**Hand-over after the visit: servomotor for a machine builder's heavy axes**

The customer builds handling gantries and machine tools. He needs an industrial AC servomotor with a holding brake and a multiturn encoder. It moves a heavy axis and holds a raised load when power fails. He would take 3,000 a year. It is a middle-priced product: cost matters, but not before life.

**Performance**
- 43.5 N m lasting at standstill, 148 N m peak, up to 4,500 rpm, on a drive fed from 400 V mains. He will size the drive to suit the motor.
- The brake holds 70 N m without power and is released by 24 V DC.
- Position is known after a restart, over 4,096 turns. The drive reads 128 sine periods a turn and serial data.
- The drive must be able to read the winding's temperature.
- The shaft takes 3,000 N across it at the middle of its free length, and 500 N along it either way. At 2,000 N across and 3,000 rpm the bearings should last 20,000 hours.

**Fit to his machine (fixed)**
- Flange 192 mm square, centring bore 130 H7 and 5 mm deep, four M12 screws on a 215 mm circle.
- Plain shaft 32 k6, 60 mm long, with an M10 centre thread, for a clamping hub.
- His power plug has an M58 x 2 nut and comes from the rear. His encoder plug has an M23 x 1 nut.

**Room and mass**
- Behind the flange face: 480 mm. From the shaft's axis: 185 mm upward, 115 mm to the sides and down. This covers everything except his plugs.
- 55 kg at most, and it must hang from a hoist.

**Surroundings**
- Up to 40 °C, with dust and splashed coolant: IP65. No fan and no cooling water.

The designer's answer:

**What the brief loads**

- Standstill: 43.5 N m for hours, with only still air to cool it.
- Peak: 148 N m through rotor, stator, housing and flange.
- Top speed: 400 V mains give a link of 400 × 1.414 = 566 V. The motor's own voltage must stay below it.
- Side load: bearing centres lie 28.5 and 365.5 mm behind the flange face, and the load acts 30 mm ahead of it. The front bearing carries 3,000 × 395.5 / 337 = 3.5 kN, the rear one 0.5 kN.
- Heat: aluminium grows away from steel, so every fit between them must hold hot.

**Torque within the room**

1. *Direct drive.* A 3:1 gear would shrink the motor, but it would have to turn at 13,500 rpm, and gears bring backlash. It loses.

2. *Rotor 115 mm across, 200 mm long, with magnets on its surface.* At the peak the shear in the gap is 148 / (2π × 0.0575² × 0.2) = 36 kPa, which neodymium magnets can give. Torque goes with diameter squared times length. Half the length needs a 163 mm rotor and, in proportion, a 240 mm stator, which breaks the 115 mm side limit before it has a housing. A 100 mm rotor needs 265 mm of length and ends 499 mm behind the flange. The running gap is 1 mm.

3. *Eight poles, twelve tooth coils.* A winding that spans a whole pole reaches 54 mm round the stator and crosses its neighbours. Tooth coils end about 17 mm past the stack. Their price is cogging, 24 times a turn. Five rotor packs, each 3° on from the last, spread the magnets over that 15° period.

4. *Eight turns a tooth.* I estimate 83 V between lines at 1,000 rpm, so 374 V at 4,500 rpm, or 528 V peak. Nine turns give 420 V, above the mains. Four 1.25 mm wires in hand put 39 mm² of copper in each coil side. The torque constant is 1.37 N m/A. With an allowance for warm magnets and saturation the drive should give 37 A, and 133 A at the peak.

5. *Stator sheets of 0.35 mm M270-35A.* The flux turns at 4 × 4,500 / 60 = 300 Hz. Eddy loss goes with thickness squared, so 0.5 mm sheet would double it. The rotor core carries a steady field, so 2 mm DC01 serves there.

**Getting the heat out without a fan**

6. *Finned aluminium extrusion, 6063-T6.* A phase has 32 turns of 0.484 m in 4.9 mm² of copper, or 0.055 ohm cold and 0.081 ohm at 140 °C. Loss is 3 × 0.081 × 37² = 330 W. The outline is about 1.23 m round and 358 mm long, so the skin sheds some 750 W/m². In grey iron the 8 kg housing would weigh 21 kg and the motor 62 kg, over the limit.

7. *Stack shrunk into the housing.* The sheets are 170.25 mm across in a 170 mm seat. At 110 °C the aluminium has gained 0.17 mm and 0.08 is left, which grips with over 3,000 N m. At 200 °C even the largest stack drops in with about 0.35 mm of play.

**Keeping the brake's gap while the shaft grows**

8. *The rear bearing is fixed, the front one floats.* The brake works with a 0.5 mm gap, and its steel body hangs from the rear shield, 351 mm behind the flange. Were the front bearing fixed, 323 mm of aluminium would lie between the two, and 80 K would move the gap by 323 × 11e-6 × 80 = 0.28 mm. From the rear bearing it moves about 0.02 mm.

9. *Bearings 6308 and 6306.* At 2,000 N the front one carries 2.35 kN and lasts (41 / 2.35)³ million turns, about 29,500 hours at 3,000 rpm. A 400 N wave washer loads it along the shaft.

10. *Steel seats in both aluminium shields.* They grow with the bearings. Each is pressed in by 0.1 mm and bored to size afterwards, since pressing distorts the bore. A screwed ring clamps the rear outer ring. The brake's recess ends 0.1 mm from the rear seat's nose, so a pull on a hot shaft cannot draw the seat out.

11. *C45 shaft.* The weakest place is the step from 32 to 35 mm at the flange face, 30 mm from the load: 90 N m gives 28 MPa of bending, and 49 MPa with peak torque. Bending alone is worst at the step from 35 to 40 mm, 44 mm from the load: 31 MPa. Trebled for the sharp steps, these are 147 and 93 MPa; C45 yields at about 305 and bears some 200 in endless reversal.

12. *Bought permanent magnet brake, 70 N m.* It closes when current fails. Shims at its hub set the gap.

**Leads, plugs and water**

13. *The power receptacle stands on top, facing the rear.* Behind the encoder its 51 mm depth would end at 485 mm, over the limit. The winding's leads pass the housing through a silicone bush, and the brake's plug has its own window. Contacts of 8 mm carry the peak at 133 / 50.3 = 2.6 A/mm². Earth leads the phases by 3 mm, and a keyway turns the plug right before any pin touches.

14. *The encoder sits on a taper in the shaft's end.* A spring plate stops its body from turning and gives in the other directions. A sensor on a coil end reports temperature.

15. *Seals.* A lip seal runs on a ground track. O-rings of 2.5 mm cord are squeezed to 2.0 mm on the shields' spigots. Gaskets lie under the encoder cover and connector housing, and the latter stands metal to metal on four lands that earth it.

**Making, at 3,000 a year**

- Housing: sawn from extrusion and milled; stator seat and both registers finished in one holding, which keeps the gap even.
- Shields: A356, gravity die cast with 1 to 2° of draft and 1.5 mm stock, then turned.
- Encoder cover and connector housing: die cast A380.
- Laminations: progressive dies, for 571 stator and 100 rotor sheets a motor.
- Shaft: turned, its seats ground between centres, then the taper ground true to them.
- Seats, clamping ring, balancing rings, receptacle shell: turned.
- End insulators: moulded PPS. Lead bush: moulded silicone. Liners and wedges: cut from plastic profile. Gaskets: die cut from sheet.
- Bought: bearings, brake, encoder, magnets, contacts, seals, fasteners, lifting eyes.

**Assembly and service**

1. Weld the stack; fit liners and insulators; wind, wedge, connect and impregnate.
2. Heat the housing, lower the stator in, and draw the leads through the bush.
3. Shrink the packs and balancing rings on the shaft; glue the magnets, wrap, magnetise and balance.
4. Fit the front bearing, brake and rear shield to the rotor.
5. Screw on the flange shield. Guide the rotor in from the rear between centres, since the magnets pull sideways.
6. Press in the shaft seal; align the encoder; close the cover.
7. Plug the brake in and screw the earth lead to the housing; wire the connector through its open base and screw it down.

The shaft seal is changed from outside, and the encoder is reached by taking off its cover. For bearings or brake the connector housing is lifted, the brake unplugged, the encoder taken off, and the rotor comes out to the rear between centres.

**Check against the brief**

- 43.5 N m at standstill: to be tested by a heat run.
- 148 N m: to be tested. On 400 V it should last to about 4,300 rpm, not quite to top speed. Seven turns a tooth, in thicker wire so that standstill gets no hotter, should carry it to about 4,300 × 8 / 7 = 4,900 rpm, also to be tested. But the peak would then draw 133 × 8 / 7 = 152 A, for which the maker of the 150 A contacts must clear them, so the customer must say whether he needs it there.
- 4,500 rpm on 400 V: not shown, since 374 V is an estimate less than 7% below the mains. It must be measured on a first motor; if it comes out too high, seven turns lower it by an eighth. With mains 10% low the drive must weaken the field.
- Brake 70 N m at 24 V: its rating, with no margin. Heat weakens its magnet, so its maker must confirm 70 N m hot, or it must be larger. It holds a stopped axis and is no service brake. Power can also fail in motion, so its maker's limits for emergency stops must be checked against the customer's moving load; if they fall short, the axis needs a second brake that can stop it, which costs him room and money.
- 4,096 turns, 128 periods, serial data, temperature signal: met by the bought encoder and sensor.
- 3,000 N across: met, 147 MPa at the sharp step against 305 at yield. 500 N along: met; the clamping ring holds with about 7 kN.
- 20,000 hours: met for fatigue by calculation, 29,500; the life of the grease when hot is to be tested.
- Flange, shaft and plugs: met, with a spigot 130 j6 and 4 mm high, four 14 mm holes on 215 mm, a shaft 32 k6 × 60 with M10, and threads M58 x 2 and M23 x 1.
- Room: met, 434 mm behind, 165 up, 103 to the side over a lifting eye, 96 down.
- Mass: met, about 49 kg, with two eyes for the hoist.
- IP65 and 40 °C: to be tested.
- Cost: not costed; it must be priced at 3,000 a year before release.

Trade-offs I accept:
- Lasting torque falls with speed, to an estimated 31 N m at 3,000 rpm, and above about 4,200 rpm duty is intermittent.
- Few turns ask for a larger drive.

Still open:
- At the loose end of its tolerance the front seat is tight only to about 100 °C. If the heat run finds the flange shield hotter, the press fit must be tighter.
- The stator's grip is thin when the winding reaches its trip temperature. It must be worked out with the housing's heat at that moment and its seat's tolerance; if the stack can slip, the shrink fit must be tighter.
- Some cut edges on housing, shields and receptacle shell are drawn sharp and must be broken in the shop.

To the buyer: the model that follows still has eight turns a tooth and no second brake. We can't release it until the brake is shown to stop your moving load, or a second one is planned. Nor can we before you say whether you need the peak at top speed: if you do, the coils must first change to seven turns of thicker wire, and the power contacts be cleared for 152 A.

design.py (build123d, millimetres) builds the pieces and their assembly, and ends with product, the parts list, where each made piece names the folder of its shop programs. Its other words: bodies: what moves as one, the first standing still; joins: how the copies of a body hold; joints: a tree, each at 0 in the pose drawn; cables: drawn only; order: each copy with the way it comes from, and how far; show: about six seconds of the product at work; stands: false if it is held, hung or bolted down; mounted: what a wall, door or bench holds; in_place: wound, tied or threaded where it sits; carries: the load of its use; yearly: how many are made in a year; spec: the ratings, loads, sizes and flows of such a product; drives: what moves each axis; tools: tool points with their payload; tolerances: datums, sizes and fits that matter, by piece. Part 1 of 3:

FILE: design.py
"""Permanent magnet servomotor, frame 100, length C: 192 mm flange, holding brake, multiturn encoder."""

import math

from build123d import *


# Pieces on the motor's axis are built along their own z, with x across and y up.
# A size that ends in _AT counts along that axis from the flange face.
AXIS_HEIGHT = 96
CAST_DRAFT = 2  # gravity die castings
CAST_STOCK = 1.5  # on their machined faces
CAST_FILLET = 3
LEAD_IN = 0.5  # chamfer of bores, spigots and shaft steps

# Flange: FF215 hole circle for M12 screws, centring spigot 130 j6
FLANGE = 192
FLANGE_T = 17
FLANGE_CORNER = 18
SPIGOT_D = 130
SPIGOT_H = 4
MOUNT_PCD = 215
MOUNT_D = 14
RELIEF_D, RELIEF_L = 22, 4  # in the outer fins, for the screws' washers ISO 7092
RECESS_D = 116  # round the shaft
RECESS_AT = 3
SEAL_BOSS_D, SEAL_AT = 66, 2  # boss and seal lie behind the shaft's shoulder, clear of a coupling's hub
FRONT_HUB_D = 112  # the shields' inner sides
FRONT_HUB_AT = 42
FRONT_WEB_AT = 11
FRONT_RIBS = 8
RIB_T, RIB_FILLET = 7, 1.5
SHAFT_HOLE_D = 42

# Housing
HOUSING_L = 358
HOUSING_END_AT = FLANGE_T + HOUSING_L
HOUSING_TOP = 95  # strip and fin tips, above the axis
LEDGE_TOP = 61
STEP_TOP = 63.5
STEP_X = 73.5
FINS_X = 66.5  # outer flank of the outer fin
TOP_GROOVES = [(36.5, 42, 83), (47.5, 54, 77), (57, 63.5, 74)]  # from, to, floor; the same underneath
SIDE_GROOVES = [(21, 27, 89), (31, 37, 86)]
PROFILE_R = 1
PROFILE_BORE = 167  # as extruded; its end is the stator's shoulder
REGISTER_D = 171  # takes the shields' spigots
REGISTER_PLAY = 0.1
REGISTER_L = 10
REGISTER_DEPTH = 12
REGISTER_BORE = 159
REGISTER_LEAD = 1
SEAT_LEAD, SEAT_CONE = 3, 30  # a cone of this slope leads into the stator's seat, which begins so far before the stack
CORD = 2.5  # O-rings on the spigots, squeezed by a fifth
CORD_GROOVE_W = 3.4
CORD_GROOVE_D = 167
TIE_X, TIE_Y = 78, 52  # corner screws
TIES = [(sx * TIE_X, sy * TIE_Y) for sx in (1, -1) for sy in (1, -1)]
TIE_L = 30
TIE_SINK_D, TIE_SINK = 14.5, 9  # counterbores in the flange face
TIE_THREAD = 25
DOWEL_D, DOWEL_L, DOWEL_Y = 4, 12, -90  # clocks each shield
DOWEL_DEPTH, DOWEL_PLAY = 7, 0.1
EYE_X = 85
EYES = [(-EYE_X, 81, 4), (EYE_X, 262, 80)]  # across, along, turn of the ring
EYE_THREAD = 16
# Two windows under the connector; the wall between them roofs the brake's armature
LEAD_AT, BUSH_W, BUSH_L = 289, 40, 14  # for the winding's leads, which a bush holds
BUSH_H, BUSH_RIM, BUSH_FIT = 14, 2, 0.3
PHASE_D, LINK_D, THIN_D, ENCODER_CABLE_D = 4, 3.4, 1.4, 4  # leads: 6 mm2, sleeved coil wire, 0.5 mm2, 8 x 0.14 mm2 screened
PHASE_HOLES = {"V": -9, "U": 0, "W": 9}
SENSOR_HOLE_X, SENSOR_HOLE_PITCH = -15, 5
WINDOW_AT, WINDOW_L, WINDOW_W, WINDOW_R = 328, 22, 30, 7  # over the brake's plug
EARTH_X, EARTH_AT = -17, 307  # earth screw, on a seat left bare of paint
EARTH_L = 8

# Metric screws: pitch, tap drill, clearance hole; ISO 4762 head and socket
PITCH = {3: 0.5, 4: 0.7, 5: 0.8, 6: 1, 8: 1.25, 10: 1.5, 16: 1.5}
TAP_DRILL = {3: 2.5, 4: 3.3, 5: 4.2, 6: 5, 8: 6.8, 10: 8.5, 16: 14.5}
CLEAR = {3: 3.4, 4: 4.5, 5: 5.5, 6: 6.6, 8: 9}
HEAD = {3: (5.5, 2.5), 4: (7, 3), 5: (8.5, 4), 6: (10, 5), 8: (13, 6)}
RUN_OUT = 3  # pitches drilled past a thread
DRILL_POINT = 140

# Stator: 12 tooth coils in star, 4 in series to a phase; class 155.
# It gives about 83 V at 1000 rpm and 1.37 N m/A, and reaches 4500 rpm on 400 V mains
COIL_TURNS, COIL_WIRES, COIL_WIRE_D = 8, 4, 1.25  # turns on a tooth, wires in hand, bare wire
STACK_AT = 55
STACK_L = 200
STACK_END_AT = STACK_AT + STACK_L
SHEET_T = 0.35  # thin, low-loss and varnished: the flux turns at up to 300 Hz
SHEETS = round(STACK_L / SHEET_T)
SHEET_PITCH = STACK_L / SHEETS
STATOR_D = 170
SHRINK_FIT = 0.25  # the housing gains 0.002 a kelvin on the stack: 0.08 is left at 110 C, and grips with over 3000 N m
STATOR_BAND = (0, 0.12)  # on the sheet's outside: the blank may grow as the die wears, but not fall short
STATOR_BORE = 117
SLOTS = 12
SLOT_ANGLE = 360 / SLOTS
TOOTH_W = 16
SLOT_TOP, SLOT_FLOOR, SLOT_MOUTH, SLOT_R = 61, 75.5, 3.5, 1
WELD_NOTCHES, WELD_NOTCH_D = 6, 4
LINER_T, LINER_OVER = 0.5, 4  # it laps the end insulators by so much
WEDGE_T, WEDGE_W, WEDGE_OVER = 1, 13, 8
SEPARATOR_T, SEPARATOR_PLAY = 1.5, 0.2  # the wedge's fin, between the two phases of a slot
WEDGE_IN = SLOT_TOP + LINER_T
COIL_IN = WEDGE_IN + WEDGE_T
COIL_GAP, COIL_R = 2.5, 3.5  # the winding needle passes between two coils
INSULATOR_T, INSULATOR_D, INSULATOR_BORE = LINER_OVER + COIL_R, 159, 154
INSULATOR_WALL, INSULATOR_H = 2, 18
GUARD_IN, GUARD_W, GUARD_H = 59.5, 18, 15
MOULD_DRAFT = 1
SENSOR_D, SENSOR_L, SENSOR_R, SENSOR_TOOTH = 3, 12, 65, 150  # on a rear coil end

# Rotor: 8 poles of surface magnets in 5 rings, skewed through one cogging period
POLES = 8
CORE_SHEET_T = 2  # the core carries a steady field, so its sheets may be thick
CORE_SHEETS = round(STACK_L / CORE_SHEET_T)
CORE_AF = 102
CORE_BORE = 50
CORE_RIB_D, CORE_CORNER_R, MAGNET_PLAY = 111, 0.5, 0.2  # ribs between the flats locate the magnets
CORE_HOLE_D, CORE_HOLE_R = 8, 36
CORE_FIT = 0.06  # packs and rings go on at 200 C
CORE_BAND = (-0.04, 0.04)  # on the sheet's bore
CORE_KEY, CORE_KEY_L, CORE_KEY_DEPTH, CORE_NOTCH_DEPTH, CORE_NOTCH_PLAY = 4, 180, 2.5, 1.8, 0.04  # key steel DIN 6880; it clocks the packs, and their fit drives
CORE_NOTCH_POLES = [0, 2, 3, 5, 6]  # a notch to each ring, off its pole by that ring's skew
MAGNET_D, MAGNET_W = 114, 37
MAGNET_RINGS = 5
PACK_L = STACK_L / MAGNET_RINGS  # bonded packs, held to 0.4 in length
PACK_SHEETS = CORE_SHEETS // MAGNET_RINGS
MAGNET_L = PACK_L - 1
SKEW = 3
WRAP_T = 0.5
BALANCE_D, BALANCE_L, BALANCE_RIM_D, BALANCE_WEB = 98, 10, 88, 6
PUTTY_T, PUTTY_ARC = 4, 30  # opposite the keys

# Ball bearings: bore, outside, width
FRONT_BEARING = (40, 90, 23)  # 6308, floats
FRONT_BEARING_AT = 17
REAR_BEARING = (30, 72, 19)  # 6306, fixed: both rings are clamped
REAR_BEARING_END_AT = HOUSING_END_AT
REAR_BEARING_AT = REAR_BEARING_END_AT - REAR_BEARING[2]
JOURNAL_FIT = 0.01  # k5
SEAT_D, SEAT_FIT, SEAT_LIP_D, SEAT_LIP_T = 98, 0.1, 76, 2.5  # steel ring for the floating bearing; plain outside, still tight at 110 C
SEAT_AT, SEAT_PLAY, SEAT_BORE_BAND = 11, 0.02, (-0.008, 0.014)  # 90 G6; the bore is sized last, bored after pressing in
REAR_SEAT_D, REAR_SEAT_PLAY = 80, 0.01  # steel ring for the fixed bearing, 72 H6; the bore is sized last, bored after pressing in
SEAT_STOCK = 0.3  # in both bores until then
CLAMP_D, CLAMP_PITCH, CLAMP_BORE = 74, 1, 60  # screwed ring that clamps the outer ring, 80 N m
CLAMP_L, CLAMP_THREAD_L, CLAMP_NOSE_D, CLAMP_CHAMFER = 8, 5, 71, 0.75
CLAMP_HOLES, CLAMP_HOLE_D, CLAMP_HOLE_R, CLAMP_HOLE_DEPTH = 4, 3, 33, 4  # for a pin driver
CLAMP_AT = REAR_BEARING_AT - CLAMP_L
CLAMP_RELIEF_D, CLAMP_RELIEF_W = 74.5, 2
NUT_PITCH, NUT_D, NUT_FACE_D, NUT_L, NUT_SLOT_W, NUT_SLOT_DEPTH = 1.5, 45, 38, 7, 5, 2  # KM 6, clamps the inner ring, 60 N m
NUT_RELIEF_D, NUT_RELIEF_W, NUT_THREAD_AT = 27.7, 2.5, REAR_BEARING_END_AT + 1
WAVE_D, WAVE_BORE, WAVE_T, WAVES = 89.4, 76, 0.9, 4
WAVE_H = FRONT_BEARING_AT - SEAT_AT - SEAT_LIP_T
WAVE_FREE = 5.3  # 400 N at its working height, twice the rotor's weight
SEAL = (35, 52, 7)  # DIN 3760
SEAL_DEPTH = SEAL_AT + SEAL[2]
# Circlips DIN 471 and DIN 472: thickness, groove diameter, groove width, lug, back, plier hole, gap
HUB_CLIP = (1.75, 37.5, 1.85, 6, 4.4, 2.5, 5.6)
INSERT_CLIP = (1.75, 44.5, 1.85, 5.9, 4.1, 2.5, 7.1)

# Permanent magnet brake, 70 N m, drawn released
BRAKE_D, BRAKE_L, BRAKE_BORE = 135, 38, 70
BRAKE_BACK_AT = 351
BRAKE_GAP = 0.5
BRAKE_PILOT_D, BRAKE_PILOT_DEPTH = 80, 3.5  # the nose of the rear bearing's seat centres it
REAR_SEAT_END_PLAY = 0.1  # the floor of that recess shuts the seat in against the shield's shoulder
REAR_SEAT_BAND = 0.02  # plus or minus, on the made faces that set this play
BRAKE_PILOT_L = BRAKE_PILOT_DEPTH - REAR_SEAT_END_PLAY
REAR_SEAT_AT = BRAKE_BACK_AT - BRAKE_PILOT_L
REAR_SEAT_THREAD_L = CLAMP_AT - REAR_SEAT_AT + CLAMP_THREAD_L + LEAD_IN
# The magnet lies between two separate poles; 1.4 T on their faces pulls the armature with 4.2 kN.
# The coil drives that flux through the bypass gap instead, and the armature lifts.
BRAKE_COIL = (92, 122, 17)  # inside, outside, depth
BRAKE_FLANGE_T, BRAKE_BYPASS = 12, 0.7
BRAKE_MAGNET = (100, 131, 2)  # inside, outside, length
ARMATURE_T, ARMATURE_BORE, BRAKE_SPRING_T = 8, 70, 0.5
HUB_L, HUB_D, HUB_BORE, HUB_FLANGE_D, HUB_FLANGE_T = 34, 54, 40, 114, 8
HUB_FIT, HUB_RELIEF = 0.04, 0.4  # H7 on r6, which alone holds over 100 N m; the shaft is thinner behind the seat
HUB_AT = BRAKE_BACK_AT - BRAKE_L - BRAKE_GAP - ARMATURE_T - BRAKE_SPRING_T - HUB_FLANGE_T
SHIM_BORE, SHIM_D, SHIM_T = 40.1, 50, 1  # DIN 988, bore 40 D12, before and behind the hub; changed in steps of 0.1, they are chosen by gauge to set the gap
RIVETS, RIVET_PCD, RIVET_D, RIVET_HEAD_D, RIVET_HEAD_H = 3, 100, 5, 9, 2  # three to the hub, three to the armature
BRAKE_SCREWS, BRAKE_PCD, BRAKE_SCREW_L, BRAKE_THREAD = 6, 92, 45, 12
BRAKE_SOCKET_TOP = 77
BRAKE_PLUG = (9, 5, 12)  # across, along, high
PLUG_DEPTH = 6
KEY_W, KEY_H, KEY_L, KEY_DEPTH, KEY_HUB_DEPTH = 12, 8, 28, 5, 3.3  # DIN 6885 A
KEY_AT, KEY_FIT = HUB_AT + HUB_L / 2, 0.02  # P9

# Shaft: plain end 32 k6 x 60
SHAFT_D, SHAFT_L, SHAFT_CHAMFER = 32, 60, 1
CENTRE_THREAD, CENTRE_D, CENTRE_MOUTH_D, CENTRE_DEPTH = 22, 10.5, 15, 7.5  # DIN 332 DS M10
TRACK_END_AT = 14  # the steps inside the motor
SHOULDER_D, COLLAR_D, COLLAR_AT = 49, 58, 43
NECK_D, NECK_AT = 48, 266
SHAFT_END_AT = 384
REAR_CENTRE_D, REAR_CENTRE_DEPTH = 12, 2.5  # 60 degree centre; it stays, for grinding and for guiding the rotor in
TAPER_D, TAPER_L, TAPER = 9.25, 10, 1 / 10  # takes the encoder
TAPER_DEPTH, TAPER_THREAD = 14.5, 24
SHAFT_SEATS = [SHAFT_D + JOURNAL_FIT, SEAL[0], FRONT_BEARING[0] + JOURNAL_FIT, CORE_BORE + CORE_FIT, HUB_BORE + HUB_FIT, REAR_BEARING[0] + JOURNAL_FIT]  # ground, with the taper

# Rear shield
SHIELD_D, SHIELD_T = 190, 10
SHIELD_BACK_AT = HOUSING_END_AT + SHIELD_T
LUG_R = 7.5
REAR_HUB_D, REAR_HOLE_D = 90, 62
BOSS_D, COVER_BOSS_D, COVER_BOSS_H = 14, 11, 8
LEAD_SLOT_L, LEAD_SLOT_W, LEAD_SLOT_R, LEAD_SLOT_DEPTH = 14, 8, 48.5, 14  # passes the encoder's plug

# Encoder: optical, 128 periods, 4096 turns
ENCODER_AT = 389
ENCODER_D, ENCODER_L, ENCODER_SHAFT_D = 40, 38, 10
ENCODER_BASE_L, ENCODER_WALL = 15, 1.2
ENCODER_COLLAR_D, ENCODER_COLLAR_L, ENCODER_PLAY = 14, 2, 0.1
DISC_D, DISC_T, BOARD_T = 32, 1, 1.2
DISC_Z, BOARD_Z = 16.5, 18.5
GEARS_L, GEAR_D, GEAR_T = ENCODER_L - ENCODER_WALL - BOARD_Z - BOARD_T, 10, 6
ENCODER_RIB = 4  # in the cap; clocks the board and the gear carrier
ENCODER_SCREW_Z, ENCODER_SCREW_L = 24, 50
# Its spring plate is a ring on two crossed pairs of legs: under 150 N/mm across, 5 N/mm along, stiff in twist
PLATE_T, PLATE_W, PLATE_R, PLATE_TURN = 0.3, 10, 44, 30
PLATE_RING_Z, PLATE_INNER_R, PLATE_OUTER_R, PLATE_PAD_L = 18, 23, 33, 5
PLATE_SCREW_L, PLATE_THREAD = 5, 6
ENCODER_SOCKET_Z, ENCODER_SOCKET_TOP = 30, 27
ENCODER_PLUG = (11, 5, 10)

# Encoder cover
GASKET_T, GASKET_GAP = 1, 0.8  # as cut, and as squeezed: by 1.6 N m on the cover's screws, and down to the lands under the connector
COVER_AT = SHIELD_BACK_AT + GASKET_GAP
COVER_END_AT = 434
COVER_L = COVER_END_AT - COVER_AT
COVER_D, COVER_WALL, COVER_R, COVER_DRAFT = 112, 3, 9, 5
COVER_SCREW_XY, COVER_SCREW_L, COVER_THREAD = 38.5, 50, 13
COVER_SCREWS = [(sx * COVER_SCREW_XY, sy * COVER_SCREW_XY) for sx in (1, -1) for sy in (1, -1)]
COVER_SEAT = 38  # height of the ribs that carry the screws
COVER_RIB_D, COVER_NOTCH_D, COVER_HOLE_D = 12, 10.5, 7
DIE_DRAFT = 1
DIE_STOCK = 0.8

# Angled M23 receptacle for the encoder, with its dust cap
SIGNAL_X, SIGNAL_Y, SIGNAL_LEAN = 28, 63, 29
SIGNAL_STUB_L, SIGNAL_BORE = 9, 10
SIGNAL_COLLAR_D, SIGNAL_COLLAR_L, SIGNAL_NECK_D = 24, 5, 19
BASE_RING_D, BASE_CORD, BASE_GROOVE_W, BASE_GROOVE_DEPTH = 18, 1.5, 2, 1.15  # O-ring under the collar
SIGNAL_ELBOW_Z, SIGNAL_BODY_D, SIGNAL_THREAD_D = 25, 22, 23
SIGNAL_THREAD_FROM, SIGNAL_TOP = 20, 26
SIGNAL_SHOULDER_D, SIGNAL_CORD, SIGNAL_RING_GAP = 25, 2, 1.6
CAP_D, CAP_L, CAP_RECESS = 25, 8.5, 1.5
CAP_LOBES, CAP_LOBE_D = 8, 3

# Power connector housing; built about the middle of its base, x to the rear and z up
BOX_AT, BOX_W, BOX_H = 310, 72, 70
BOX_WALL, BOX_R = 3.5, 2
SLOPE_FROM, SLOPE_FOOT = -26, 22  # the shoulders fall from the top to this height at the rear
HOOD_W = 58
BARREL_Z = BOX_H - HOOD_W / 2
BARREL_D, BARREL_END, BARREL_LEAD = 57.5, 70, 1
BOX_SCREW_Y = 32
BOX_SCREWS = [(-7, 49, 60), (18, 29, 40)]  # x, height of the seat, screw length
BOX_NOTCH_D, BOX_COLUMN_D, BOX_THREAD = 8, 12, 12
BOX_HOLE_D, BOX_HOLE_L = 5.6, 16
BOX_WASHER = (4.3, 7, 0.5)  # ribbed, under screws at 2 N m
BOX_LAND_W, GASKET_PLAY = 7, 0.25  # the gasket lies in a recess, and the housing stands on four bare lands, metal on metal
RECESS_TOP = HOUSING_TOP - GASKET_GAP
POWER_Y = HOUSING_TOP + BARREL_Z

# M58 x 2 power receptacle; built from the barrel's end, z to the rear
SHELL_AT = BOX_AT + BARREL_END
SHELL_D, SHELL_PITCH, SHELL_L = 58, 2, 12
THREAD_DEPTH, THREAD_ROOT, THREAD_CHAMFER = 1.2, 0.35, 1.5
SHELL_SPIGOT_D, SHELL_SPIGOT_L, SHELL_FIT = 51, 28, 0.05  # knurled against the coupling nut's torque; the inside
SHELL_GROOVE_D, SHELL_GROOVE_Z = 48, -23  # O-ring ahead of the knurl
MOUTH_D, MOUTH_Z = 45, -6
KEYWAY_W, KEYWAY_R, KEYWAY_TOP = 6, 2, 24.3  # from the rim down: it turns the plug right before any pin touches
INSERT_D, INSERT_L, INSERT_Z, INSERT_PLAY = 42, 14, -25, 0.1
SHELL_LIP_D, INSERT_KEY_W, INSERT_KEY_R = 38, 5, 18
POWER_CORD, POWER_GROOVE_W, INSERT_GROOVE_D = 2, 2.7, 39
INSERT_CLIP_Z = INSERT_Z + INSERT_L + 2 * INSERT_PLAY
INSERT_LEAD_D, INSERT_LEAD_L = 43.8, 2.5  # 20 degree cones lead the insert's O-ring into the bore, and out of the circlip's groove
POWER_PIN_D, POWER_PIN_XY, SIGNAL_PIN_D = 8, 7.5, 2
EARTH_TIP_Z, PHASE_TIP_Z, SIGNAL_TIP_Z, PIN_TAIL_Z = 8, 5, -1, -35  # earth makes first and breaks last
EARTH_PIN, *POWER_PINS = [(sx * POWER_PIN_XY, sy * POWER_PIN_XY) for sx in (1, -1) for sy in (1, -1)]  # earth, W, V, U
SIGNAL_PIN_R = 13
SIGNAL_PINS = [(0, -SIGNAL_PIN_R), (SIGNAL_PIN_R, 0), (-SIGNAL_PIN_R, 0), (0, SIGNAL_PIN_R)]  # brake, brake, sensor, sensor
# Each signal pin stands in a chamber, each phase pin in a collar, and their crimps in sleeves:
# from a phase to a signal pin it is over 11 through the air and over 25 along the insert
CHAMBER_D, CHAMBER_BORE, CHAMBER_Z = 7, 5, 7
PIN_COLLAR_D, PIN_COLLAR_Z, SLEEVE_WALL, SLEEVE_Z = 11, -5, 1.5, -39
EARTH_TURN = 45  # where the earth pin lies; its spring bonds the shell, and the circlip's lugs lie beside it
EARTH_SPRING_T, EARTH_SPRING_W, EARTH_SPRING_L, EARTH_SPRING_PRESS = 0.6, 4, 5, 0.3

# Lifting eye DIN 580 M8
EYE_SHANK_L, EYE_COLLAR_D, EYE_COLLAR_H, EYE_OUTER, EYE_INNER = 13, 20, 6, 36, 20
# Ring terminal M5 for 6 mm2
TAG_D, TAG_HOLE, TAG_T, TAG_L = 9.5, 5.3, 1.7, 23
TAG_BARREL_D, TAG_BORE, TAG_BARREL_L = 5.5, 3.8, 8
TAG_NECK = TAG_L - TAG_D / 2 - TAG_BARREL_L
EARTH_WASHER = (5.3, 10, 0.8)  # toothed, DIN 6798 A

UP = (Align.CENTER, Align.CENTER, Align.MIN)
DOWN = (Align.CENTER, Align.CENTER, Align.MAX)
BARREL = Location((0, 0, BARREL_Z), (0, 90, 0))


def tan(degrees):
    return math.tan(math.radians(degrees))


def polar(radius, degrees):
    return radius * math.cos(math.radians(degrees)), radius * math.sin(math.radians(degrees))


def turned(*outline):
    """A body of revolution about z. Each corner is (diameter, z) or (diameter, z, fillet radius)."""
    with BuildPart() as body:
        with BuildSketch(Plane.XZ) as half:
            Polygon(*[(corner[0] / 2, corner[1]) for corner in outline], align=None)
            for d, z, *radius in outline:
                if radius:
                    fillet(half.vertices().sort_by_distance((d / 2, z))[0], radius[0])
        revolve(axis=Axis.Z)
    return body.part


def drilled(d, depth):
    """A blind hole down from z = 0, with the drill's point."""
    return turned((0, 0), (d, 0), (d, -depth), (0, -depth - d / 2 / tan(DRILL_POINT / 2)))


def tapped(size, depth):
    """A blind tapped hole down from z = 0."""
    core, floor = TAP_DRILL[size], -depth - RUN_OUT * PITCH[size]
    return turned((0, 0), (size, 0), (size, -depth), (core, -depth), (core, floor), (0, floor - core / 2 / tan(DRILL_POINT / 2)))


def facing_front(x, y, z):
    return Location((x, y, z), (180, 0, 0))


def facing_up(x, y, z):
    return Location((x, y, z), (-90, 0, 0))


# ---------------------------------------------------------------- frame


def housing_profile():
    with BuildSketch() as profile:
        Rectangle(FLANGE, 2 * LEDGE_TOP)
        Rectangle(2 * STEP_X, 2 * STEP_TOP)
        Rectangle(2 * FINS_X, 2 * HOUSING_TOP)
        for near, far, floor in TOP_GROOVES:
            with GridLocations(near + far, 2 * HOUSING_TOP, 2, 2):
                SlotOverall(2 * (HOUSING_TOP - floor), far - near, rotation=90, mode=Mode.SUBTRACT)
        for near, far, floor in SIDE_GROOVES:
            with GridLocations(FLANGE, near + far, 2, 2):
                SlotOverall(FLANGE - 2 * floor, far - near, mode=Mode.SUBTRACT)
        arc_ends = [v for arc in profile.edges().filter_by(GeomType.CIRCLE) for v in arc.vertices()]
        fillet([v for v in profile.vertices() if v not in arc_ends], PROFILE_R)
        Circle(PROFILE_BORE / 2, mode=Mode.SUBTRACT)
    return profile.sketch


def make_housing():
    """Finned extrusion; z = 0 is its front end."""
    seat, shoulder, mouth = STACK_AT - SEAT_LEAD - FLANGE_T, STACK_END_AT - FLANGE_T, REGISTER_D + 2 * REGISTER_LEAD
    cone = (REGISTER_D - STATOR_D) / 2 / tan(SEAT_CONE)
    with BuildPart() as housing:
        extrude(housing_profile(), amount=HOUSING_L)
        front_bore = turned((0, 0), (mouth, 0), (REGISTER_D, REGISTER_LEAD), (REGISTER_D, seat - cone), (STATOR_D, seat), (STATOR_D, shoulder), (0, shoulder))
        rear_bore = turned((0, HOUSING_L), (mouth, HOUSING_L), (REGISTER_D, HOUSING_L - REGISTER_LEAD), (REGISTER_D, HOUSING_L - REGISTER_DEPTH), (0, HOUSING_L - REGISTER_DEPTH))
        add([front_bore, rear_bore], mode=Mode.SUBTRACT)
        with Locations(*[facing_front(x, y, 0) for x, y in TIES], *[Location((x, y, HOUSING_L)) for x, y in TIES]):
            add(tapped(8, TIE_THREAD), mode=Mode.SUBTRACT)
        with Locations(facing_front(0, DOWEL_Y, 0), Location((0, DOWEL_Y, HOUSING_L))):
            add(drilled(DOWEL_D, DOWEL_DEPTH + 1), mode=Mode.SUBTRACT)
        with PolarLocations(MOUNT_PCD / 2, 4, start_angle=45):
            Cylinder(RELIEF_D / 2, RELIEF_L, align=UP, mode=Mode.SUBTRACT)
        with BuildSketch(Plane(facing_up(0, HOUSING_TOP, BOX_AT - FLANGE_T))):  # recess for the connector's gasket
            Rectangle(BOX_W + BOX_LAND_W, BOX_W + 2 * GASKET_PLAY)
            with Locations(*[(side * (BOX_SCREW_Y + BOX_LAND_W), -x) for x, _, _ in BOX_SCREWS for side in (1, -1)]):
                SlotCenterToCenter(2 * BOX_LAND_W, BOX_LAND_W, mode=Mode.SUBTRACT)
        extrude(amount=-GASKET_GAP, mode=Mode.SUBTRACT)
        with BuildSketch(Plane(facing_up(0, HOUSING_TOP, LEAD_AT - FLANGE_T))):
            SlotOverall(BUSH_W, BUSH_L)
            with Locations((0, LEAD_AT - WINDOW_AT)):
                RectangleRounded(WINDOW_W, WINDOW_L, WINDOW_R)
        extrude(amount=-HOUSING_TOP / 2, mode=Mode.SUBTRACT)
        floor = housing.faces().filter_by(Axis.Y).sort_by_distance((0, RECESS_TOP, EARTH_AT - FLANGE_T))[0]
        chamfer([edge for rim in floor.inner_wires() for edge in rim.edges()], LEAD_IN)
        with Locations(*[facing_up(side * BOX_SCREW_Y, HOUSING_TOP, BOX_AT + x - FLANGE_T) for x, _, _ in BOX_SCREWS for side in (1, -1)]):
            add(tapped(4, BOX_THREAD), mode=Mode.SUBTRACT)
        with Locations(facing_up(EARTH_X, RECESS_TOP, EARTH_AT - FLANGE_T)):
            add(tapped(5, EARTH_L), mode=Mode.SUBTRACT)
        with Locations(*[facing_up(x, LEDGE_TOP, at - FLANGE_T) for x, at, _ in EYES]):
            add(tapped(8, EYE_THREAD), mode=Mode.SUBTRACT)
    return housing.part


def make_lead_bush():
    """Grips each lead of the winding where it passes the housing's wall, so that no slack can sink toward the rotor; z = 0 is under its rim."""
    with BuildPart() as bush:
        with BuildSketch():
            SlotOverall(BUSH_W + BUSH_FIT, BUSH_L + BUSH_FIT)
        extrude(amount=-BUSH_H)
        chamfer(bush.edges().group_by(Axis.Z)[0], 2 * LEAD_IN)
        with BuildSketch():
            SlotOverall(BUSH_W + 2 * BUSH_RIM, BUSH_L + 2 * BUSH_RIM)
        extrude(amount=BUSH_RIM)
        with Locations(*[(x, 0) for x in PHASE_HOLES.values()]):
            Hole(PHASE_D / 2)
        with Locations(*[(SENSOR_HOLE_X, side * SENSOR_HOLE_PITCH / 2) for side in (1, -1)]):
            Hole(THIN_D / 2)
    return bush.part


def register_outline(way):
    """A shield's spigot with its O-ring groove, from the shoulder at z = 0 to its tip; way is +1 or -1."""
    d, near, far = REGISTER_D - REGISTER_PLAY, (REGISTER_L - CORD_GROOVE_W) / 2, (REGISTER_L + CORD_GROOVE_W) / 2
    corners = [(d, 0), (d, near), (CORD_GROOVE_D, near), (CORD_GROOVE_D, far), (d, far), (d, REGISTER_L - LEAD_IN), (d - 2 * LEAD_IN, REGISTER_L)]
    return [(d, way * z) for d, z in corners]


def flange_casting():
    """The flange shield as it leaves the die, parted at its front face."""
    lean, s = 2 * tan(CAST_DRAFT), CAST_STOCK
    back, ring_end, hub_end, nose = FLANGE_T + s, FLANGE_T + REGISTER_L + s, FRONT_HUB_AT + s, -SPIGOT_H - s
    with BuildPart() as casting:
        with BuildSketch(Plane.XY.offset(-s)) as square:
            Rectangle(FLANGE, FLANGE)
            chamfer(square.vertices(), FLANGE_CORNER)
            fillet(square.vertices(), CAST_FILLET)
            Circle(REGISTER_D / 2, mode=Mode.SUBTRACT)
        extrude(amount=back + s, taper=CAST_DRAFT / 2)
        ring_d, bore_d, core_d = REGISTER_D + 2 * s, SEAT_D - 2 * s, SHAFT_HOLE_D - 2 * s
        add(turned(
            (core_d + lean * (SEAT_AT + s), SEAL_AT - s), (SEAL_BOSS_D, SEAL_AT - s), (SEAL_BOSS_D + 4, RECESS_AT, CAST_FILLET), (RECESS_D - 4, RECESS_AT, CAST_FILLET), (RECESS_D, nose),
            (SPIGOT_D + 2 * s, nose), (SPIGOT_D + 2 * s + 1, -s, 2), (ring_d + 8, -s), (ring_d + 8, back), (ring_d + 1, back, 2), (ring_d, ring_end), (REGISTER_BORE, ring_end),
            (REGISTER_BORE - lean * (ring_end - FRONT_WEB_AT), FRONT_WEB_AT, CAST_FILLET), (FRONT_HUB_D + lean * (hub_end - FRONT_WEB_AT), FRONT_WEB_AT, CAST_FILLET),
            (FRONT_HUB_D, hub_end), (bore_d, hub_end), (bore_d - lean * (hub_end - SEAT_AT), SEAT_AT + s, 2), (core_d, SEAT_AT + s)))
        with BuildSketch(Plane.XY.offset(FRONT_WEB_AT - 1)):
            with PolarLocations((FRONT_HUB_D + REGISTER_BORE) / 4, FRONT_RIBS):
                Rectangle((REGISTER_BORE - FRONT_HUB_D) / 2 + 4, RIB_T)
        extrude(amount=FLANGE_T + REGISTER_L - FRONT_WEB_AT - 2, taper=CAST_DRAFT)
        fillet(casting.edges(Select.NEW), RIB_FILLET)
    return casting.part


def make_flange_shield():
    far, c, tip = 2 * FLANGE, LEAD_IN, FLANGE_T + REGISTER_L
    with BuildPart() as shield:
        add(flange_casting())
        # front: mounting face, centring spigot and seal bore
        add(turned((far, 0), (SPIGOT_D, 0), (SPIGOT_D, c - SPIGOT_H), (SPIGOT_D - 2 * c, -SPIGOT_H), (RECESS_D - 8, -SPIGOT_H), (RECESS_D - 8, SEAL_AT), (SEAL[1] + 2 * c, SEAL_AT), (SEAL[1], SEAL_AT + 2 * c),
                   (SEAL[1], SEAL_DEPTH), (0, SEAL_DEPTH), (0, -2 * SPIGOT_H), (far, -2 * SPIGOT_H)), mode=Mode.SUBTRACT)
        # rear: joint face, spigot and the bore for the steel seat
        add(turned((far, FLANGE_T), *[(d, FLANGE_T + z) for d, z in register_outline(1)], (REGISTER_BORE - 4, tip), (REGISTER_BORE - 4, FRONT_HUB_AT), (SEAT_D + 2 * c, FRONT_HUB_AT),
                   (SEAT_D, FRONT_HUB_AT - c), (SEAT_D, SEAT_AT), (SHAFT_HOLE_D, SEAT_AT), (SHAFT_HOLE_D, 0), (0, 0), (0, 2 * FRONT_HUB_AT), (far, 2 * FRONT_HUB_AT)), mode=Mode.SUBTRACT)
        with PolarLocations(MOUNT_PCD / 2, 4, start_angle=45):
            add(turned((0, 0), (MOUNT_D + 2 * c, 0), (MOUNT_D, c), (MOUNT_D, FLANGE_T - c), (MOUNT_D + 2 * c, FLANGE_T), (0, FLANGE_T)), mode=Mode.SUBTRACT)
        with Locations(*[facing_front(x, y, 0) for x, y in TIES]):
            CounterBoreHole(CLEAR[8] / 2, TIE_SINK_D / 2, TIE_SINK, depth=FLANGE_T)
        with Locations((0, DOWEL_Y, FLANGE_T)):
            add(drilled(DOWEL_D + DOWEL_PLAY, DOWEL_DEPTH), mode=Mode.SUBTRACT)
    return shield.part


def make_bearing_seat():
    """Steel ring in which the front bearing floats; its lip carries the wave washer."""
    d, bore, length, c = SEAT_D + SEAT_FIT, FRONT_BEARING[1] + SEAT_PLAY, FRONT_HUB_AT - SEAT_AT, LEAD_IN
    with BuildPart() as seat:
        add(turned((SEAT_LIP_D, 0), (d - 4 * c, 0), (d, 2 * c), (d, length), (bore + 2 * c, length), (bore, length - c), (bore, SEAT_LIP_T), (SEAT_LIP_D, SEAT_LIP_T)))
    return seat.part


def rear_seat_outlines():
    """(diameter, z) outside and inside, each from the nose at z = 0 to the back."""
    d, pilot, bore, c = REAR_SEAT_D + SEAT_FIT, BRAKE_PILOT_D - REGISTER_PLAY, REAR_BEARING[1] + REAR_SEAT_PLAY, LEAD_IN
    lip, relief = REAR_BEARING_END_AT - REAR_SEAT_AT, REAR_SEAT_THREAD_L
    back = lip + SEAT_LIP_T
    outside = [(pilot - 2 * c, 0), (pilot, c), (pilot, BRAKE_PILOT_L), (d, BRAKE_PILOT_L + c), (d, back - 2 * c), (d - 4 * c, back)]
    inside = [(CLAMP_D, 0), (CLAMP_D, relief), (CLAMP_RELIEF_D, relief), (CLAMP_RELIEF_D, relief + CLAMP_RELIEF_W), (bore + 2 * c, relief + CLAMP_RELIEF_W), (bore, relief + CLAMP_RELIEF_W + c),
              (bore, lip), (REAR_HOLE_D, lip), (REAR_HOLE_D, back)]
    return outside, inside


def make_rear_bearing_seat():
    """Steel ring in which the fixed bearing is clamped against a lip; thread M74 x 1."""
    outside, inside = rear_seat_outlines()
    with BuildPart() as seat:
        add(turned(*outside, *reversed(inside)))
    return seat.part


def make_clamping_ring():
    """Screws into the rear bearing's seat; its nose bears on the outer ring alone."""
    c = CLAMP_CHAMFER
    with BuildPart() as ring:
        add(turned((CLAMP_BORE, 0), (CLAMP_D - 2 * c, 0), (CLAMP_D, c), (CLAMP_D, CLAMP_THREAD_L - c), (CLAMP_NOSE_D, CLAMP_THREAD_L + c), (CLAMP_NOSE_D, CLAMP_L), (CLAMP_BORE, CLAMP_L)))
        with PolarLocations(CLAMP_HOLE_R, CLAMP_HOLES):
            with Locations(facing_front(0, 0, 0)):
                add(drilled(CLAMP_HOLE_D, CLAMP_HOLE_DEPTH), mode=Mode.SUBTRACT)
    return ring.part


def boss(d, height):
    """A cast boss that hangs from z = 0, with its draft and root fillet."""
    root = d + 2 * tan(CAST_DRAFT) * height
    return turned((0, 1), (root + 5, 1), (root + 5, 0), (root, 0, 2), (d, -height), (0, -height))


def shield_casting():
    """The rear shield as it leaves the die, parted at its back; z = 0 is the face that meets the housing."""
    lean, s = 2 * tan(CAST_DRAFT), CAST_STOCK
    back, ring_end, hub_end = SHIELD_T + s, -REGISTER_L - s, BRAKE_BACK_AT - HOUSING_END_AT - s
    ring_d, bore_d, core_d = REGISTER_D + 2 * s, REAR_SEAT_D - 2 * s, REAR_HOLE_D - 2 * s
    with BuildPart() as casting:
        add(turned((0, -s), (SHIELD_D - lean * (back + s), -s), (SHIELD_D, back), (0, back)))
        with Locations(*TIES):
            add(turned((0, -s), (2 * LUG_R - lean * (back + s), -s), (2 * LUG_R, back), (0, back)))
        fillet([edge for edge in casting.edges(Select.ALL) if edge.geom_type not in (GeomType.LINE, GeomType.CIRCLE)], CAST_FILLET)
        Cylinder(REGISTER_D / 2, 4 * SHIELD_T, mode=Mode.SUBTRACT)
        add(turned(
            (core_d - lean * back, back), (ring_d + 8, back), (ring_d + 8, -s), (ring_d + 1, -s, 2), (ring_d, ring_end), (REGISTER_BORE, ring_end), (REGISTER_BORE + lean * ring_end, 0, 2),
            (REAR_HUB_D - lean * hub_end, 0, CAST_FILLET), (REAR_HUB_D, hub_end), (bore_d, hub_end), (bore_d + lean * hub_end, SEAT_LIP_T - s, 1.5), (core_d, SEAT_LIP_T - s)))
        with PolarLocations(BRAKE_PCD / 2, BRAKE_SCREWS):
            add(boss(BOSS_D, HOUSING_END_AT - BRAKE_BACK_AT + s))
        with Locations(*COVER_SCREWS):
            add(boss(COVER_BOSS_D, COVER_BOSS_H))
        with BuildSketch(Plane(facing_front(0, 0, 1))):  # ribs from these bosses to the spigot
            start = math.hypot(*COVER_SCREWS[0])
            with PolarLocations(start, 4, start_angle=45):
                Rectangle(REGISTER_BORE / 2 + 2 - start, RIB_T, align=(Align.MIN, Align.CENTER))
        extrude(amount=COVER_BOSS_H - 1, taper=CAST_DRAFT)
        fillet(casting.edges(Select.NEW), RIB_FILLET)
    return casting.part


def make_rear_shield():
    far, c, face = 2 * FLANGE, LEAD_IN, BRAKE_BACK_AT - HOUSING_END_AT
    with BuildPart() as shield:
        add(shield_casting())
        # front: joint face, spigot, the brake's seat, and the bore for the steel seat
        add(turned((far, 0), *register_outline(-1), (REGISTER_BORE - 4, -REGISTER_L), (REGISTER_BORE - 4, face), (REAR_SEAT_D + 2 * c, face), (REAR_SEAT_D, face + c), (REAR_SEAT_D, SEAT_LIP_T),
                   (REAR_HOLE_D, SEAT_LIP_T), (REAR_HOLE_D, SHIELD_T), (0, SHIELD_T), (0, 2 * face), (far, 2 * face)), mode=Mode.SUBTRACT)
        split(bisect_by=Plane.XY.offset(SHIELD_T), keep=Keep.BOTTOM)
        with Locations((0, 0, SHIELD_T)):
            with Locations(*TIES):
                Hole(CLEAR[8] / 2, depth=SHIELD_T)
            with PolarLocations(BRAKE_PCD / 2, BRAKE_SCREWS):
                Hole(CLEAR[6] / 2, depth=SHIELD_T - face)
            with Locations(*COVER_SCREWS):
                add(tapped(5, COVER_THREAD), mode=Mode.SUBTRACT)
            with PolarLocations(PLATE_R, 2, start_angle=PLATE_TURN):
                add(tapped(3, PLATE_THREAD), mode=Mode.SUBTRACT)
            with Locations((SIGNAL_X, SIGNAL_Y)):
                Hole(16 / 2, depth=SHIELD_T + 1)  # M16 x 1.5
        with BuildSketch(Plane.XY.offset(SHIELD_T)):
            with Locations((0, LEAD_SLOT_R)):
                SlotOverall(LEAD_SLOT_L, LEAD_SLOT_W)
        extrude(amount=-LEAD_SLOT_DEPTH, mode=Mode.SUBTRACT)
        with Locations(facing_front(0, DOWEL_Y, 0)):
            add(drilled(DOWEL_D + DOWEL_PLAY, DOWEL_DEPTH), mode=Mode.SUBTRACT)
    return shield.part


def make_encoder_cover():
    """Die-cast cup with four screw ribs; z = 0 is its rim."""
    lean, inside, ceiling = 2 * tan(COVER_DRAFT), COVER_D - 2 * COVER_WALL, COVER_L - COVER_WALL
    with BuildPart() as room:
        add(turned((0, 0), (inside, 0), (inside - lean * ceiling, ceiling, COVER_R - COVER_WALL), (0, ceiling)))
        with Locations(*COVER_SCREWS):  # the wall follows each rib and its notch
            rib, notch, step = COVER_RIB_D, COVER_NOTCH_D + 2 * COVER_WALL - 1, COVER_SEAT - 2 * COVER_WALL
            add(turned((0, 0), (rib + 0.5, 0), (rib + 0.5 + lean * step / 2, step), (notch, COVER_SEAT - COVER_WALL), (notch + lean * (COVER_L - step), COVER_L), (0, COVER_L)), mode=Mode.SUBTRACT)
    with BuildPart() as cover:
        add(turned((0, 0), (COVER_D, 0), (COVER_D - lean * COVER_L, COVER_L, COVER_R), (0, COVER_L)))
        with Locations(*COVER_SCREWS):
            Cone(COVER_RIB_D / 2, COVER_RIB_D / 2 - COVER_SEAT * tan(1.5 * DIE_DRAFT), COVER_SEAT, align=UP)
            add(turned((0, COVER_SEAT), (COVER_NOTCH_D, COVER_SEAT), (COVER_NOTCH_D + lean * (COVER_L - COVER_SEAT), COVER_L), (0, COVER_L)), mode=Mode.SUBTRACT)
            Cone(COVER_HOLE_D / 2, CLEAR[5] / 2, COVER_SEAT, align=UP, mode=Mode.SUBTRACT)
        add(room.part, mode=Mode.SUBTRACT)
    return cover.part


def make_cover_gasket():
    with BuildPart() as gasket:
        with BuildSketch() as flat:
            Circle(COVER_D / 2)
            Circle(COVER_D / 2 - COVER_WALL - 0.5, mode=Mode.SUBTRACT)
            with Locations(*COVER_SCREWS):
                Circle(COVER_RIB_D / 2)
            fillet([v for v in flat.vertices() if abs(v.Y) > 1 and abs(v.X) != COVER_SCREW_XY and abs(abs(v.Y) - COVER_SCREW_XY) > 0.01], 1)
            with Locations(*COVER_SCREWS):
                Circle(CLEAR[5] / 2, mode=Mode.SUBTRACT)
        extrude(amount=GASKET_T)
    return gasket.part


# ---------------------------------------------------------------- power connector


def hood_section(x, radius, inset, foot):
    """Across the hood at x: leaning sides, a flat top and two corners of that radius; inset gives the room inside."""
    with BuildSketch(Plane.YZ.offset(x)) as section:
        half = [(HOOD_W / 2 - inset + (BARREL_Z - z) * tan(DIE_DRAFT), z) for z in (foot, BOX_H - inset)]
        Polygon(*half, *[(-y, z) for y, z in reversed(half)], align=None)
        fillet(section.vertices().group_by(Axis.Y)[-1], radius)
    return section.sketch


def box_body(inset):
    """Drafted block with falling shoulders, and the hood that turns from square to round; inset gives the room inside."""
    rear, slope = BOX_W / 2 - inset, math.atan2(BOX_H - SLOPE_FOOT, BOX_W / 2 - SLOPE_FROM)
    with BuildPart() as body:
        with BuildSketch():
            RectangleRounded(BOX_W - 2 * inset, BOX_W - 2 * inset, BOX_R + 1)
        extrude(amount=BOX_H - inset, taper=DIE_DRAFT * (1.5 if inset else 1))
        fillet(body.edges().group_by(Axis.Z)[-1], BOX_R / 2)
        shoulder = Plane((SLOPE_FROM, 0, BOX_H), z_dir=(math.sin(slope), 0, math.cos(slope))).offset(-inset)
        split(bisect_by=shoulder, keep=Keep.BOTTOM)
        front = SLOPE_FROM - inset * math.tan(slope / 2)
        loft([hood_section(front, BOX_R, inset, SLOPE_FOOT / 2), hood_section(BOX_W / 2, HOOD_W / 2 - inset - 0.5, inset, SLOPE_FOOT / 2)], ruled=True)
        lean = tan(DIE_DRAFT * (1.5 if inset else 1))
        split(bisect_by=Plane((rear, 0, 0), z_dir=(1, 0, lean)), keep=Keep.BOTTOM)
    return body.part


def box_room():
    """The room inside, which leaves a column round each screw."""
    with BuildPart() as room:
        add(box_body(BOX_WALL))
        for x, _, _ in BOX_SCREWS:
            with Locations((x, BOX_SCREW_Y), (x, -BOX_SCREW_Y)):
                Cone(BOX_COLUMN_D / 2, BOX_COLUMN_D / 2 + BOX_H * tan(DIE_DRAFT), BOX_H, align=UP, mode=Mode.SUBTRACT)
    return room.part


def barrel_core():
    """The barrel's bore as cast."""
    start, d = BOX_W / 2 - 2 * BOX_WALL, SHELL_SPIGOT_D - DIE_STOCK
    with BuildPart() as core:
        with Locations(BARREL):
            add(turned((0, start), (d - tan(DIE_DRAFT) * (BARREL_END - start), start), (d, BARREL_END), (0, BARREL_END)))
    return core.part


def screw_core():
    """The cored lead of a screw hole; the rest is drilled."""
    return turned((0, 0), (BOX_HOLE_D, 0), (CLEAR[4] + 0.1, BOX_HOLE_L), (0, BOX_HOLE_L + 1))

def box_casting():
    """The connector housing as it leaves the die, less the stock on its base and barrel end."""
    start = BOX_W / 2 - BOX_WALL
    with BuildPart() as casting:
        add(box_body(0))
        with Locations(BARREL):
            add(turned((0, start), (BARREL_D, start), (BARREL_D - tan(DIE_DRAFT) * (BARREL_END - start), BARREL_END), (0, BARREL_END)))
        add(box_room(), mode=Mode.SUBTRACT)
        add(barrel_core(), mode=Mode.SUBTRACT)
        for x, seat, _ in BOX_SCREWS:
            with Locations((x, BOX_SCREW_Y), (x, -BOX_SCREW_Y)):
                add(screw_core(), mode=Mode.SUBTRACT)
            with BuildSketch(Plane.XY.offset(seat)):  # notches for the screw heads, open to the sides
                with Locations((x, BOX_SCREW_Y + BOX_NOTCH_D / 2), (x, -BOX_SCREW_Y - BOX_NOTCH_D / 2)):
                    SlotOverall(2 * BOX_NOTCH_D, BOX_NOTCH_D, rotation=90)
            extrude(amount=BOX_H - seat, taper=-DIE_DRAFT, mode=Mode.SUBTRACT)
    return casting.part


def make_connector_housing():
    floor = BARREL_END - SHELL_SPIGOT_L - 1
    with BuildPart() as housing:
        add(box_casting())
        with Locations(BARREL):
            add(turned((0, floor), (SHELL_SPIGOT_D, floor), (SHELL_SPIGOT_D, BARREL_END - BARREL_LEAD), (SHELL_SPIGOT_D + 2 * BARREL_LEAD, BARREL_END), (0, BARREL_END)), mode=Mode.SUBTRACT)
        with Locations(*[(x, side * BOX_SCREW_Y, seat) for x, seat, _ in BOX_SCREWS for side in (1, -1)]):
            Hole(CLEAR[4] / 2, depth=BOX_H)
    return housing.part


def make_connector_gasket():
    with BuildPart() as gasket:
        with BuildSketch() as flat:
            Rectangle(BOX_W, BOX_W)
            Rectangle(BOX_W - 2 * BOX_WALL - 1, 2 * BOX_SCREW_Y - BOX_COLUMN_D - 2, mode=Mode.SUBTRACT)
            fillet(flat.vertices(), BOX_R + 1)
            with Locations(*[(x, side * BOX_W / 2) for x, _, _ in BOX_SCREWS for side in (1, -1)]):
                SlotCenterToCenter(BOX_W - 2 * BOX_SCREW_Y, BOX_LAND_W + 2 * GASKET_PLAY, rotation=90, mode=Mode.SUBTRACT)
        extrude(amount=GASKET_T)
    return gasket.part


def make_receptacle_shell():
    """Threaded nose for the power plug's coupling nut, M58 x 2."""
    c, spigot, clip = LEAD_IN, SHELL_SPIGOT_D + SHELL_FIT, INSERT_CLIP_Z
    near, far = SHELL_GROOVE_Z - POWER_GROOVE_W / 2, SHELL_GROOVE_Z + POWER_GROOVE_W / 2
    root, flank = SHELL_D / 2 - THREAD_DEPTH, THREAD_ROOT / 2 + (THREAD_DEPTH + 0.1) * tan(30)
    with BuildPart() as groove:
        with BuildSketch(Plane.XZ):
            Polygon((root, -THREAD_ROOT / 2), (SHELL_D / 2 + 0.1, -flank), (SHELL_D / 2 + 0.1, flank), (root, THREAD_ROOT / 2), align=None)
        with BuildLine():
            Helix(SHELL_PITCH, SHELL_PITCH, root)
        sweep(is_frenet=True)
    with BuildPart() as shell:
        add(turned((SHELL_LIP_D, -SHELL_SPIGOT_L), (spigot - 2 * c, -SHELL_SPIGOT_L), (spigot, 2 * c - SHELL_SPIGOT_L), (spigot, 0), (SHELL_D - 2 * THREAD_CHAMFER, 0), (SHELL_D, THREAD_CHAMFER),
                   (SHELL_D, SHELL_L - THREAD_CHAMFER), (SHELL_D - 2 * THREAD_CHAMFER, SHELL_L), (MOUTH_D + 2 * c, SHELL_L), (MOUTH_D, SHELL_L - c), (MOUTH_D, MOUTH_Z), (INSERT_LEAD_D, MOUTH_Z), (INSERT_D, MOUTH_Z - INSERT_LEAD_L),
                   (INSERT_D, clip + INSERT_CLIP[2]), (INSERT_CLIP[1], clip + INSERT_CLIP[2]), (INSERT_CLIP[1], clip), (INSERT_LEAD_D, clip), (INSERT_D, clip - INSERT_LEAD_L),
                   (INSERT_D, INSERT_Z), (SHELL_LIP_D, INSERT_Z)))
        add(turned((SHELL_GROOVE_D, near), (SHELL_D, near), (SHELL_D, far), (SHELL_GROOVE_D, far)), mode=Mode.SUBTRACT)
        for turn in range(-1, round(SHELL_L / SHELL_PITCH) + 1):
            with Locations((0, 0, turn * SHELL_PITCH)):
                add(groove.part, mode=Mode.SUBTRACT)
        with Locations((0, INSERT_KEY_R, INSERT_Z)):  # notch that clocks the insert
            Cylinder(INSERT_KEY_W / 2, SHELL_SPIGOT_L + INSERT_Z, align=DOWN, mode=Mode.SUBTRACT)
        with BuildSketch(Plane.XY.offset(MOUTH_Z)):  # keyway for the plug
            with Locations((0, KEYWAY_TOP)):
                RectangleRounded(KEYWAY_W, KEYWAY_W, KEYWAY_R, align=(Align.CENTER, Align.MAX))
            Circle(MOUTH_D / 2 - 2 * c, mode=Mode.SUBTRACT)
        extrude(amount=SHELL_L - MOUTH_Z, mode=Mode.SUBTRACT)
    return shell.part


def make_power_insert():
    d, groove, face = INSERT_D - INSERT_PLAY, INSERT_Z + INSERT_L / 2, INSERT_Z + INSERT_L
    with BuildPart() as insert:
        add(turned((0, -SHELL_SPIGOT_L), (SHELL_LIP_D - 0.4, -SHELL_SPIGOT_L), (SHELL_LIP_D - 0.4, INSERT_Z), (d - 1, INSERT_Z), (d, INSERT_Z + 0.5), (d, groove - POWER_GROOVE_W / 2),
                   (INSERT_GROOVE_D, groove - POWER_GROOVE_W / 2), (INSERT_GROOVE_D, groove + POWER_GROOVE_W / 2), (d, groove + POWER_GROOVE_W / 2), (d, face), (0, face)))
        with Locations((0, INSERT_KEY_R, INSERT_Z + 1)):
            Cylinder(INSERT_KEY_W / 2 - 0.1, SHELL_SPIGOT_L + INSERT_Z + 1, align=DOWN)
        with Locations(*POWER_PINS):
            add(turned((0, SLEEVE_Z), (PIN_COLLAR_D, SLEEVE_Z), (PIN_COLLAR_D, PIN_COLLAR_Z), (0, PIN_COLLAR_Z)))
        with Locations(*SIGNAL_PINS):
            sleeve = SIGNAL_PIN_D + 2 * SLEEVE_WALL
            add(turned((0, SLEEVE_Z), (sleeve, SLEEVE_Z), (sleeve, INSERT_Z), (CHAMBER_D, INSERT_Z), (CHAMBER_D, CHAMBER_Z), (CHAMBER_BORE, CHAMBER_Z), (CHAMBER_BORE, face), (0, face)))
            Hole(SIGNAL_PIN_D / 2, depth=-SLEEVE_Z)
        with Locations(EARTH_PIN, *POWER_PINS):
            Hole(POWER_PIN_D / 2, depth=-SLEEVE_Z)
        with Locations(Location((*polar(SHELL_LIP_D / 2, EARTH_TURN), INSERT_Z), (0, 0, EARTH_TURN))):  # room for the earthing spring
            Box(2 * EARTH_SPRING_W, EARTH_SPRING_W + 1, SHELL_SPIGOT_L + INSERT_Z, align=DOWN, mode=Mode.SUBTRACT)
    return insert.part


def contact(d, tip):
    with BuildPart() as pin:
        add(turned((0, PIN_TAIL_Z), (d, PIN_TAIL_Z), (d, tip, 0.4 * d), (0, tip)))
    return pin.part


def make_power_contact():
    return contact(POWER_PIN_D, PHASE_TIP_Z)


def make_earth_contact():
    return contact(POWER_PIN_D, EARTH_TIP_Z)


def make_signal_contact():
    return contact(SIGNAL_PIN_D, SIGNAL_TIP_Z)


def make_earthing_spring():
    """A sleeve on the earth contact, which lies along x, and a leaf that presses on the shell's lip."""
    pin, t = math.hypot(*EARTH_PIN), EARTH_SPRING_T
    root, crest, lip = pin + POWER_PIN_D / 2, SHELL_LIP_D / 2 + EARTH_SPRING_PRESS, (INSERT_Z - SHELL_SPIGOT_L) / 2
    leaf = [(root + t, PIN_TAIL_Z), (crest, lip), (crest - 1, lip + 1)]
    with BuildPart() as spring:
        with Locations((pin, 0, PIN_TAIL_Z)):
            Cylinder(POWER_PIN_D / 2 + t, EARTH_SPRING_L, align=UP)
        with BuildSketch(Plane.XZ):
            Polygon(*leaf, *[(x - 1.2 * t, z) for x, z in reversed(leaf)], align=None)
        extrude(amount=EARTH_SPRING_W / 2, both=True)
        with Locations((pin, 0)):
            Hole(POWER_PIN_D / 2, depth=-PIN_TAIL_Z)
    return spring.part


def make_encoder_receptacle():
    """z = 0 is the face of its collar; the elbow points along y."""
    with BuildPart() as receptacle:
        ring = SIGNAL_ELBOW_Z - SIGNAL_BODY_D / 2
        add(turned((SIGNAL_BORE, -SIGNAL_STUB_L), (16, -SIGNAL_STUB_L), (16, 0), (SIGNAL_COLLAR_D, 0), (SIGNAL_COLLAR_D, SIGNAL_COLLAR_L, 0.8), (SIGNAL_NECK_D, SIGNAL_COLLAR_L), (SIGNAL_NECK_D, ring - 3),
                   (SIGNAL_BODY_D - 1, ring - 3), (SIGNAL_BODY_D - 1, ring - 0.5), (SIGNAL_NECK_D, ring - 0.5), (SIGNAL_NECK_D, SIGNAL_ELBOW_Z), (0, SIGNAL_ELBOW_Z), (0, 0), (SIGNAL_BORE, 0)))
        groove = BASE_RING_D + 2 * BASE_GROOVE_W
        add(turned((BASE_RING_D, 0), (groove, 0), (groove, BASE_GROOVE_DEPTH), (BASE_RING_D, BASE_GROOVE_DEPTH)), mode=Mode.SUBTRACT)
        with Locations(facing_up(0, 0, SIGNAL_ELBOW_Z)):
            heel, band = -SIGNAL_BODY_D / 2, SIGNAL_THREAD_FROM - SIGNAL_RING_GAP
            add(turned((0, heel), (SIGNAL_BODY_D, heel, 4), (SIGNAL_BODY_D, band - 3), (SIGNAL_SHOULDER_D, band - 2), (SIGNAL_SHOULDER_D, band), (SIGNAL_BODY_D, band), (SIGNAL_BODY_D, SIGNAL_THREAD_FROM),
                       (SIGNAL_THREAD_D, SIGNAL_THREAD_FROM + 0.5), (SIGNAL_THREAD_D, SIGNAL_TOP), (SIGNAL_NECK_D, SIGNAL_TOP), (SIGNAL_NECK_D, SIGNAL_THREAD_FROM + 1), (0, SIGNAL_THREAD_FROM + 1)))
    return receptacle.part


def make_receptacle_ring():
    """The O-ring that the dust cap, or the plug's coupling nut, presses on the shoulder."""
    return o_ring(SIGNAL_BODY_D, SIGNAL_CORD)


def make_dust_cap():
    """z = 0 is its mouth."""
    depth, top = SIGNAL_TOP - SIGNAL_THREAD_FROM, CAP_L - CAP_RECESS
    with BuildPart() as cap:
        add(turned((SIGNAL_THREAD_D, 0), (CAP_D, 0), (CAP_D, CAP_L, 0.6), (CAP_D - 4, CAP_L), (CAP_D - 5, top), (9, top), (8, CAP_L), (5, CAP_L), (4, top), (0, top), (0, depth), (SIGNAL_THREAD_D, depth)))
        with BuildSketch(Plane.XY.offset(top)):  # grip lobes inside the rim
            with PolarLocations(CAP_D / 2 - 2.2, CAP_LOBES):
                Circle(CAP_LOBE_D / 2)
        extrude(amount=CAP_RECESS)
    return cap.part


# ---------------------------------------------------------------- stator


def slot_half_width(radius):
    """Between the parallel flanks of two teeth, at that distance along the slot's middle."""
    return radius * tan(SLOT_ANGLE / 2) - TOOTH_W / 2 / math.cos(math.radians(SLOT_ANGLE / 2))


def slot_outline(inset=0):
    """A slot along x without its mouth; inset gives the inside of its liner."""
    flank = inset / math.cos(math.radians(SLOT_ANGLE / 2))
    with BuildSketch() as slot:
        half = [(r, slot_half_width(r) - flank) for r in (SLOT_TOP + inset, SLOT_FLOOR - inset)]
        Polygon(*[(r, -v) for r, v in half], *reversed(half), align=None)
        fillet(slot.vertices(), SLOT_R - inset)
    return slot.sketch
